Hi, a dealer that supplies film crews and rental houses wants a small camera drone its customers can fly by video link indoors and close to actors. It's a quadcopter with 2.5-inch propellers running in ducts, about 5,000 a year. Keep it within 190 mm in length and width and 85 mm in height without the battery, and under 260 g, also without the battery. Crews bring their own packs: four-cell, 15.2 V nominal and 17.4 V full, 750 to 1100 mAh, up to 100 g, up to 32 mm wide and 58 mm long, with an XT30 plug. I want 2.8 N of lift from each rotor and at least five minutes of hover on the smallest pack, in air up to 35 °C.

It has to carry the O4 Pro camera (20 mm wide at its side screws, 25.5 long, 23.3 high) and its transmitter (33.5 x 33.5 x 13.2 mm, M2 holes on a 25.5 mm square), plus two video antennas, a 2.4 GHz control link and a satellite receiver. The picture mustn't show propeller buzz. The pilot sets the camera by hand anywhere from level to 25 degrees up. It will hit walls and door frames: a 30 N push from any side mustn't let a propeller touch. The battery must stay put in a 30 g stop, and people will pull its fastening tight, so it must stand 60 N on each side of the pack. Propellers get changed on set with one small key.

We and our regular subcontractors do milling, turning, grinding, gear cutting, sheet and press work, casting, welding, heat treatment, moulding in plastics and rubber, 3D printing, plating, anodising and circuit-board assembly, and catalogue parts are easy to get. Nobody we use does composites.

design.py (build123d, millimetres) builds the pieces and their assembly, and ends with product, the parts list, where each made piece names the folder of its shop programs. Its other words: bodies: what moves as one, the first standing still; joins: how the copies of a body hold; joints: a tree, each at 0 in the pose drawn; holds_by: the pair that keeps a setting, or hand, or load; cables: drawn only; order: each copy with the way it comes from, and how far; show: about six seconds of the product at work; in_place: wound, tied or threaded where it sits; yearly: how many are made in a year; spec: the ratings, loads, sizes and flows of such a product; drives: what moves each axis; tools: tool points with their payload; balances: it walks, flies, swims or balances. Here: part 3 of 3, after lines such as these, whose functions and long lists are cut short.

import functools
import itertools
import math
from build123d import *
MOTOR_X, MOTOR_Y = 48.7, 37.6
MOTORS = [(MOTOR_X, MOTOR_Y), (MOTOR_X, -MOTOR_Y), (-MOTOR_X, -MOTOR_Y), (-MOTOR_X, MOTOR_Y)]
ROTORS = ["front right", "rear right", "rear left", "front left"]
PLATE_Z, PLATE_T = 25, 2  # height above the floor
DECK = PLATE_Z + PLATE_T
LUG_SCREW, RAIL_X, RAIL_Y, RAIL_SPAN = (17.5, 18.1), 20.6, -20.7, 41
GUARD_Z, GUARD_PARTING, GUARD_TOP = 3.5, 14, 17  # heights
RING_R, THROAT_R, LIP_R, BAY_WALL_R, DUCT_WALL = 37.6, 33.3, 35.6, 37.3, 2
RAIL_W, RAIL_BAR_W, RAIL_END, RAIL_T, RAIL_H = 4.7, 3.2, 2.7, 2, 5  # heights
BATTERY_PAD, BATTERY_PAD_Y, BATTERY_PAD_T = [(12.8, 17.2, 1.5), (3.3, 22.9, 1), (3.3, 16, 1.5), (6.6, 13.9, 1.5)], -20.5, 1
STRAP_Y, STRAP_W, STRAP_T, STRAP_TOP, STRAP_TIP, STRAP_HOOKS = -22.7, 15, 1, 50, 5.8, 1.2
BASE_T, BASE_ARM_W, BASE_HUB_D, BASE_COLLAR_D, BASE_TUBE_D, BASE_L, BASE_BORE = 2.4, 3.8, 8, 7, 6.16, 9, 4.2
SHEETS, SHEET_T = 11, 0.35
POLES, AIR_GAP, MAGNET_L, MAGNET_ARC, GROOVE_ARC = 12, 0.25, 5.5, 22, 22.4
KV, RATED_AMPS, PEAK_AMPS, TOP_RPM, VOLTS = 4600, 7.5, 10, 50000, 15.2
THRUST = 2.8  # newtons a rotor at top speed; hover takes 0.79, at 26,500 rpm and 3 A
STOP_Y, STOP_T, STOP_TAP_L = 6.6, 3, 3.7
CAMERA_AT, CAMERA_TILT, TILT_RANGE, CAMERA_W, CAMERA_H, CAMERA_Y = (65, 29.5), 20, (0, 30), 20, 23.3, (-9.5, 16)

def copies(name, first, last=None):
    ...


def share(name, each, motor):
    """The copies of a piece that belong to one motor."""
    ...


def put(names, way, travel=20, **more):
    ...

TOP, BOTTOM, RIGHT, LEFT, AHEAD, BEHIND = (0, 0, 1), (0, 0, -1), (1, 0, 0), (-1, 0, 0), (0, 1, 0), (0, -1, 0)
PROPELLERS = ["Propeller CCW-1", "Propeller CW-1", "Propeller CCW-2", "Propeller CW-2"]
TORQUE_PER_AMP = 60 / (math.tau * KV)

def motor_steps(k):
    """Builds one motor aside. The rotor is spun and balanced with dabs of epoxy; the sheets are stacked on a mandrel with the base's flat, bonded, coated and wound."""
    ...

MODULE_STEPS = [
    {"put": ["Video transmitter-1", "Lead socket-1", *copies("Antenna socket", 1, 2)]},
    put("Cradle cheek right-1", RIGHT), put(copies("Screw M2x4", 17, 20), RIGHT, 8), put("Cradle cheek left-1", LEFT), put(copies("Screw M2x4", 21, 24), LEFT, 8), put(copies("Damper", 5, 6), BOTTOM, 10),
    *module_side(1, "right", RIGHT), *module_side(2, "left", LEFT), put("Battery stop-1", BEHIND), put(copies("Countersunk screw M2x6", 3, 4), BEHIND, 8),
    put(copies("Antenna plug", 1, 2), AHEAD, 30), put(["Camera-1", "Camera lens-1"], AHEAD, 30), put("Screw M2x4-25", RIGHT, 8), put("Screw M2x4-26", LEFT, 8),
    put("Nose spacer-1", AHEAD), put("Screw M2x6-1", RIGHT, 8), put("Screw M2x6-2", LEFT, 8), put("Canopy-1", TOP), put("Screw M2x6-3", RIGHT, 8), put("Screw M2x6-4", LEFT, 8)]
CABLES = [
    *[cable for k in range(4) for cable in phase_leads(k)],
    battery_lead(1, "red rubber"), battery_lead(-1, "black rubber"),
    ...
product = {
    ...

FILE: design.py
    "joins": [
        *[[copy, f"Motor base-{k + 1}", "glue"] for k in range(4) for copy in share("Lamination", SHEETS, k)],
        *[[*pair, "glue"] for k in range(4) for pair in itertools.pairwise([f"Stator coat-{k + 1}", *share("Lamination", SHEETS, k)])],
        *[[f"Stator winding-{n}", f"Stator coat-{n}", "tie"] for n in range(1, 5)],
        *[[copy, f"Motor base-{k + 1}", "press"] for k in range(4) for copy in share("Bearing outer ring", 2, k)],
        *[[copy, f"Flux ring-{k + 1}", "glue"] for k in range(4) for copy in share("Rotor magnet", POLES, k)],
        *[[f"{piece}-{n}", f"Bell cap-{n}", "press"] for n in range(1, 5) for piece in ("Motor shaft", "Flux ring")],
        *[[f"Flux ring-{n}", f"Bell cap-{n}", "glue"] for n in range(1, 5)],  # retaining compound in its short seat
        *[[copy, "Guard-1", "press"] for copy in copies("Insert", 1, 12)],  # knurled, and melted in hot
        *[[copy, "Guard-1", "glue"] for copy in copies("Triangle", 1, 2)],
        *[[copy, "Bay shell-1", "snap"] for copy in copies("Landing pad", 1, 6)],
        *[[copy, "Main plate-1", "glue"] for copy in copies("Battery pad", 1, 2) + ["Satellite receiver-1"]], ["Control receiver-1", "Bay shell-1", "glue"],  # adhesive tape
        *[[copy, "Power board-1", "solder"] for copy in copies("Socket pin", 1, 2)], ["T antenna-1", "Dipole holder-1", "clamp"],
        ["Battery strap-1", "Strap rail-1", "tie"],  # its sewn loop is slid over this rail, and hook and loop closes it round the other
        ["Video antenna-1", "Antenna mount right-1", "press"], ["Video antenna-2", "Antenna mount left-1", "press"], *[[f"Antenna plug-{n}", f"Antenna socket-{n}", "press"] for n in (1, 2)],
    ],
    "joints": [
        *[{"name": f"{name} rotor", "type": "hinge", "on": "frame", "moves": f"{name} rotor", "at": [*m, PLATE_Z - BASE_L / 2], "axis": [0, 0, 1]} for name, m in zip(ROTORS, MOTORS)],
        {"name": "camera tilt", "type": "hinge", "on": "frame", "moves": "camera", "at": [0, *CAMERA_AT], "axis": [1, 0, 0], "range": [a - CAMERA_TILT for a in TILT_RANGE], "holds_by": ["Camera-1", "Cradle cheek right-1"]},
    ],
    "drives": [{"joint": f"{name} rotor", "by": [f"Stator winding-{k + 1}", share("Rotor magnet", POLES, k)[0]], "rated": round(TORQUE_PER_AMP * RATED_AMPS, 4), "peak": round(TORQUE_PER_AMP * PEAK_AMPS, 4),
                "speed": TOP_RPM * 6, "brake": False} for k, name in enumerate(ROTORS)],
    "tools": [{"on": "Main plate-1", "at": [0, BATTERY_PAD_Y, DECK + 12], "payload_kg": 0.1}],  # the battery
    "balances": True,
    "cables": CABLES,
    "order": [
        {"put": ["Main plate-1"]}, *[step for k in range(4) for step in motor_steps(k)],
        put(copies("Countersunk screw M2x12", 1, 4), TOP, 14), put(copies("Nut", 1, 4), BOTTOM, 12),
        {"group": "main board", "steps": [{"put": ["Main board-1"]}, put(copies("Grommet", 1, 4), TOP, 10)]}, put("@main board", BOTTOM), put(copies("Lock nut", 1, 4), BOTTOM, 6),
        put(copies("Screw M2x10", 1, 2), TOP, 12), put(copies("Board spacer", 1, 2), BOTTOM, 12),
        {"group": "power board", "steps": [{"put": ["Power board-1"]}, put(["Battery socket-1", *copies("Socket pin", 1, 2)], TOP, 8)]}, put("@power board", BOTTOM), put(copies("Nut", 5, 6), BOTTOM, 6),
        {"group": "guard", "steps": [{"put": ["Guard-1"]}, put(copies("Insert", 1, 8), TOP, 6), put(copies("Insert", 9, 12), BOTTOM, 6), put(copies("Triangle", 1, 2), TOP, 5), put("Dipole holder-1", TOP, 10), put("T antenna-1", TOP, 10)]},
        put("@guard", BOTTOM, 30), put(copies("Countersunk screw M2x6", 1, 2), TOP, 8),
        put(copies("Battery pad", 1, 2), TOP, 5), put(copies("Strap rail", 1, 2), TOP, 10), {"put": ["Battery strap-1"], "in_place": "threaded"},
        put(copies("Screw M2x7", 9, 10) + copies("Screw M2x5", 5, 6), TOP, 10),
        put("Satellite receiver-1", TOP, 10), put("Tail cover-1", TOP, 12), put(copies("Screw M2x7", 11, 12), TOP, 10),
        {"group": "front module", "steps": MODULE_STEPS}, put("@front module", TOP, 40), put(copies("Cap screw M2x10", 1, 2), TOP, 12),
        {"group": "shell", "steps": [{"put": ["Bay shell-1"]}, put(copies("Landing pad", 1, 6), BOTTOM, 8), put("Control receiver-1", TOP, 8), put("Function board-1", TOP, 8), put(copies("Tapping screw", 1, 2), TOP, 8)]},
        put("@shell", BOTTOM), put(copies("Screw M2x4", 27, 30), BOTTOM, 8), put(copies("Screw M2x20", 1, 2), BOTTOM, 24),
        put(PROPELLERS, BOTTOM, 15), put(copies("Screw M2x7", 1, 8), BOTTOM, 10),
    ],
    "show": [
        {"move": {"camera tilt": TILT_RANGE[0] - CAMERA_TILT}, "seconds": 0.8}, {"move": {"camera tilt": TILT_RANGE[1] - CAMERA_TILT}, "seconds": 1},
        *[{"move": {"camera tilt": 0, **{f"{name} rotor": turns * 360 * (-1) ** k for k, name in enumerate(ROTORS)}}, "seconds": seconds, "steady": True} for turns, seconds in ((1, 1.2), (8, 3))],
    ],
    "spec": {"size": [172.6, 172.6, None], "grams": 242, "volts": VOLTS, "loads": [
        *[{"on": copy, "newtons": THRUST, "way": list(TOP)} for copy in PROPELLERS],
        {"on": "Strap rail-2", "newtons": 60, "way": list(TOP), "at": [-RAIL_X, STRAP_Y, DECK + RAIL_H]},  # both runs of a strap drawn tight by hand
        {"on": "Battery stop-1", "newtons": 30, "way": list(AHEAD), "at": [0, STOP_Y, DECK + 12]},  # the battery at 30 g
        {"on": "Guard-1", "newtons": 30, "way": list(LEFT), "at": [MOTOR_X + RING_R, MOTOR_Y, GUARD_PARTING]}]},  # a bump against a wall
}
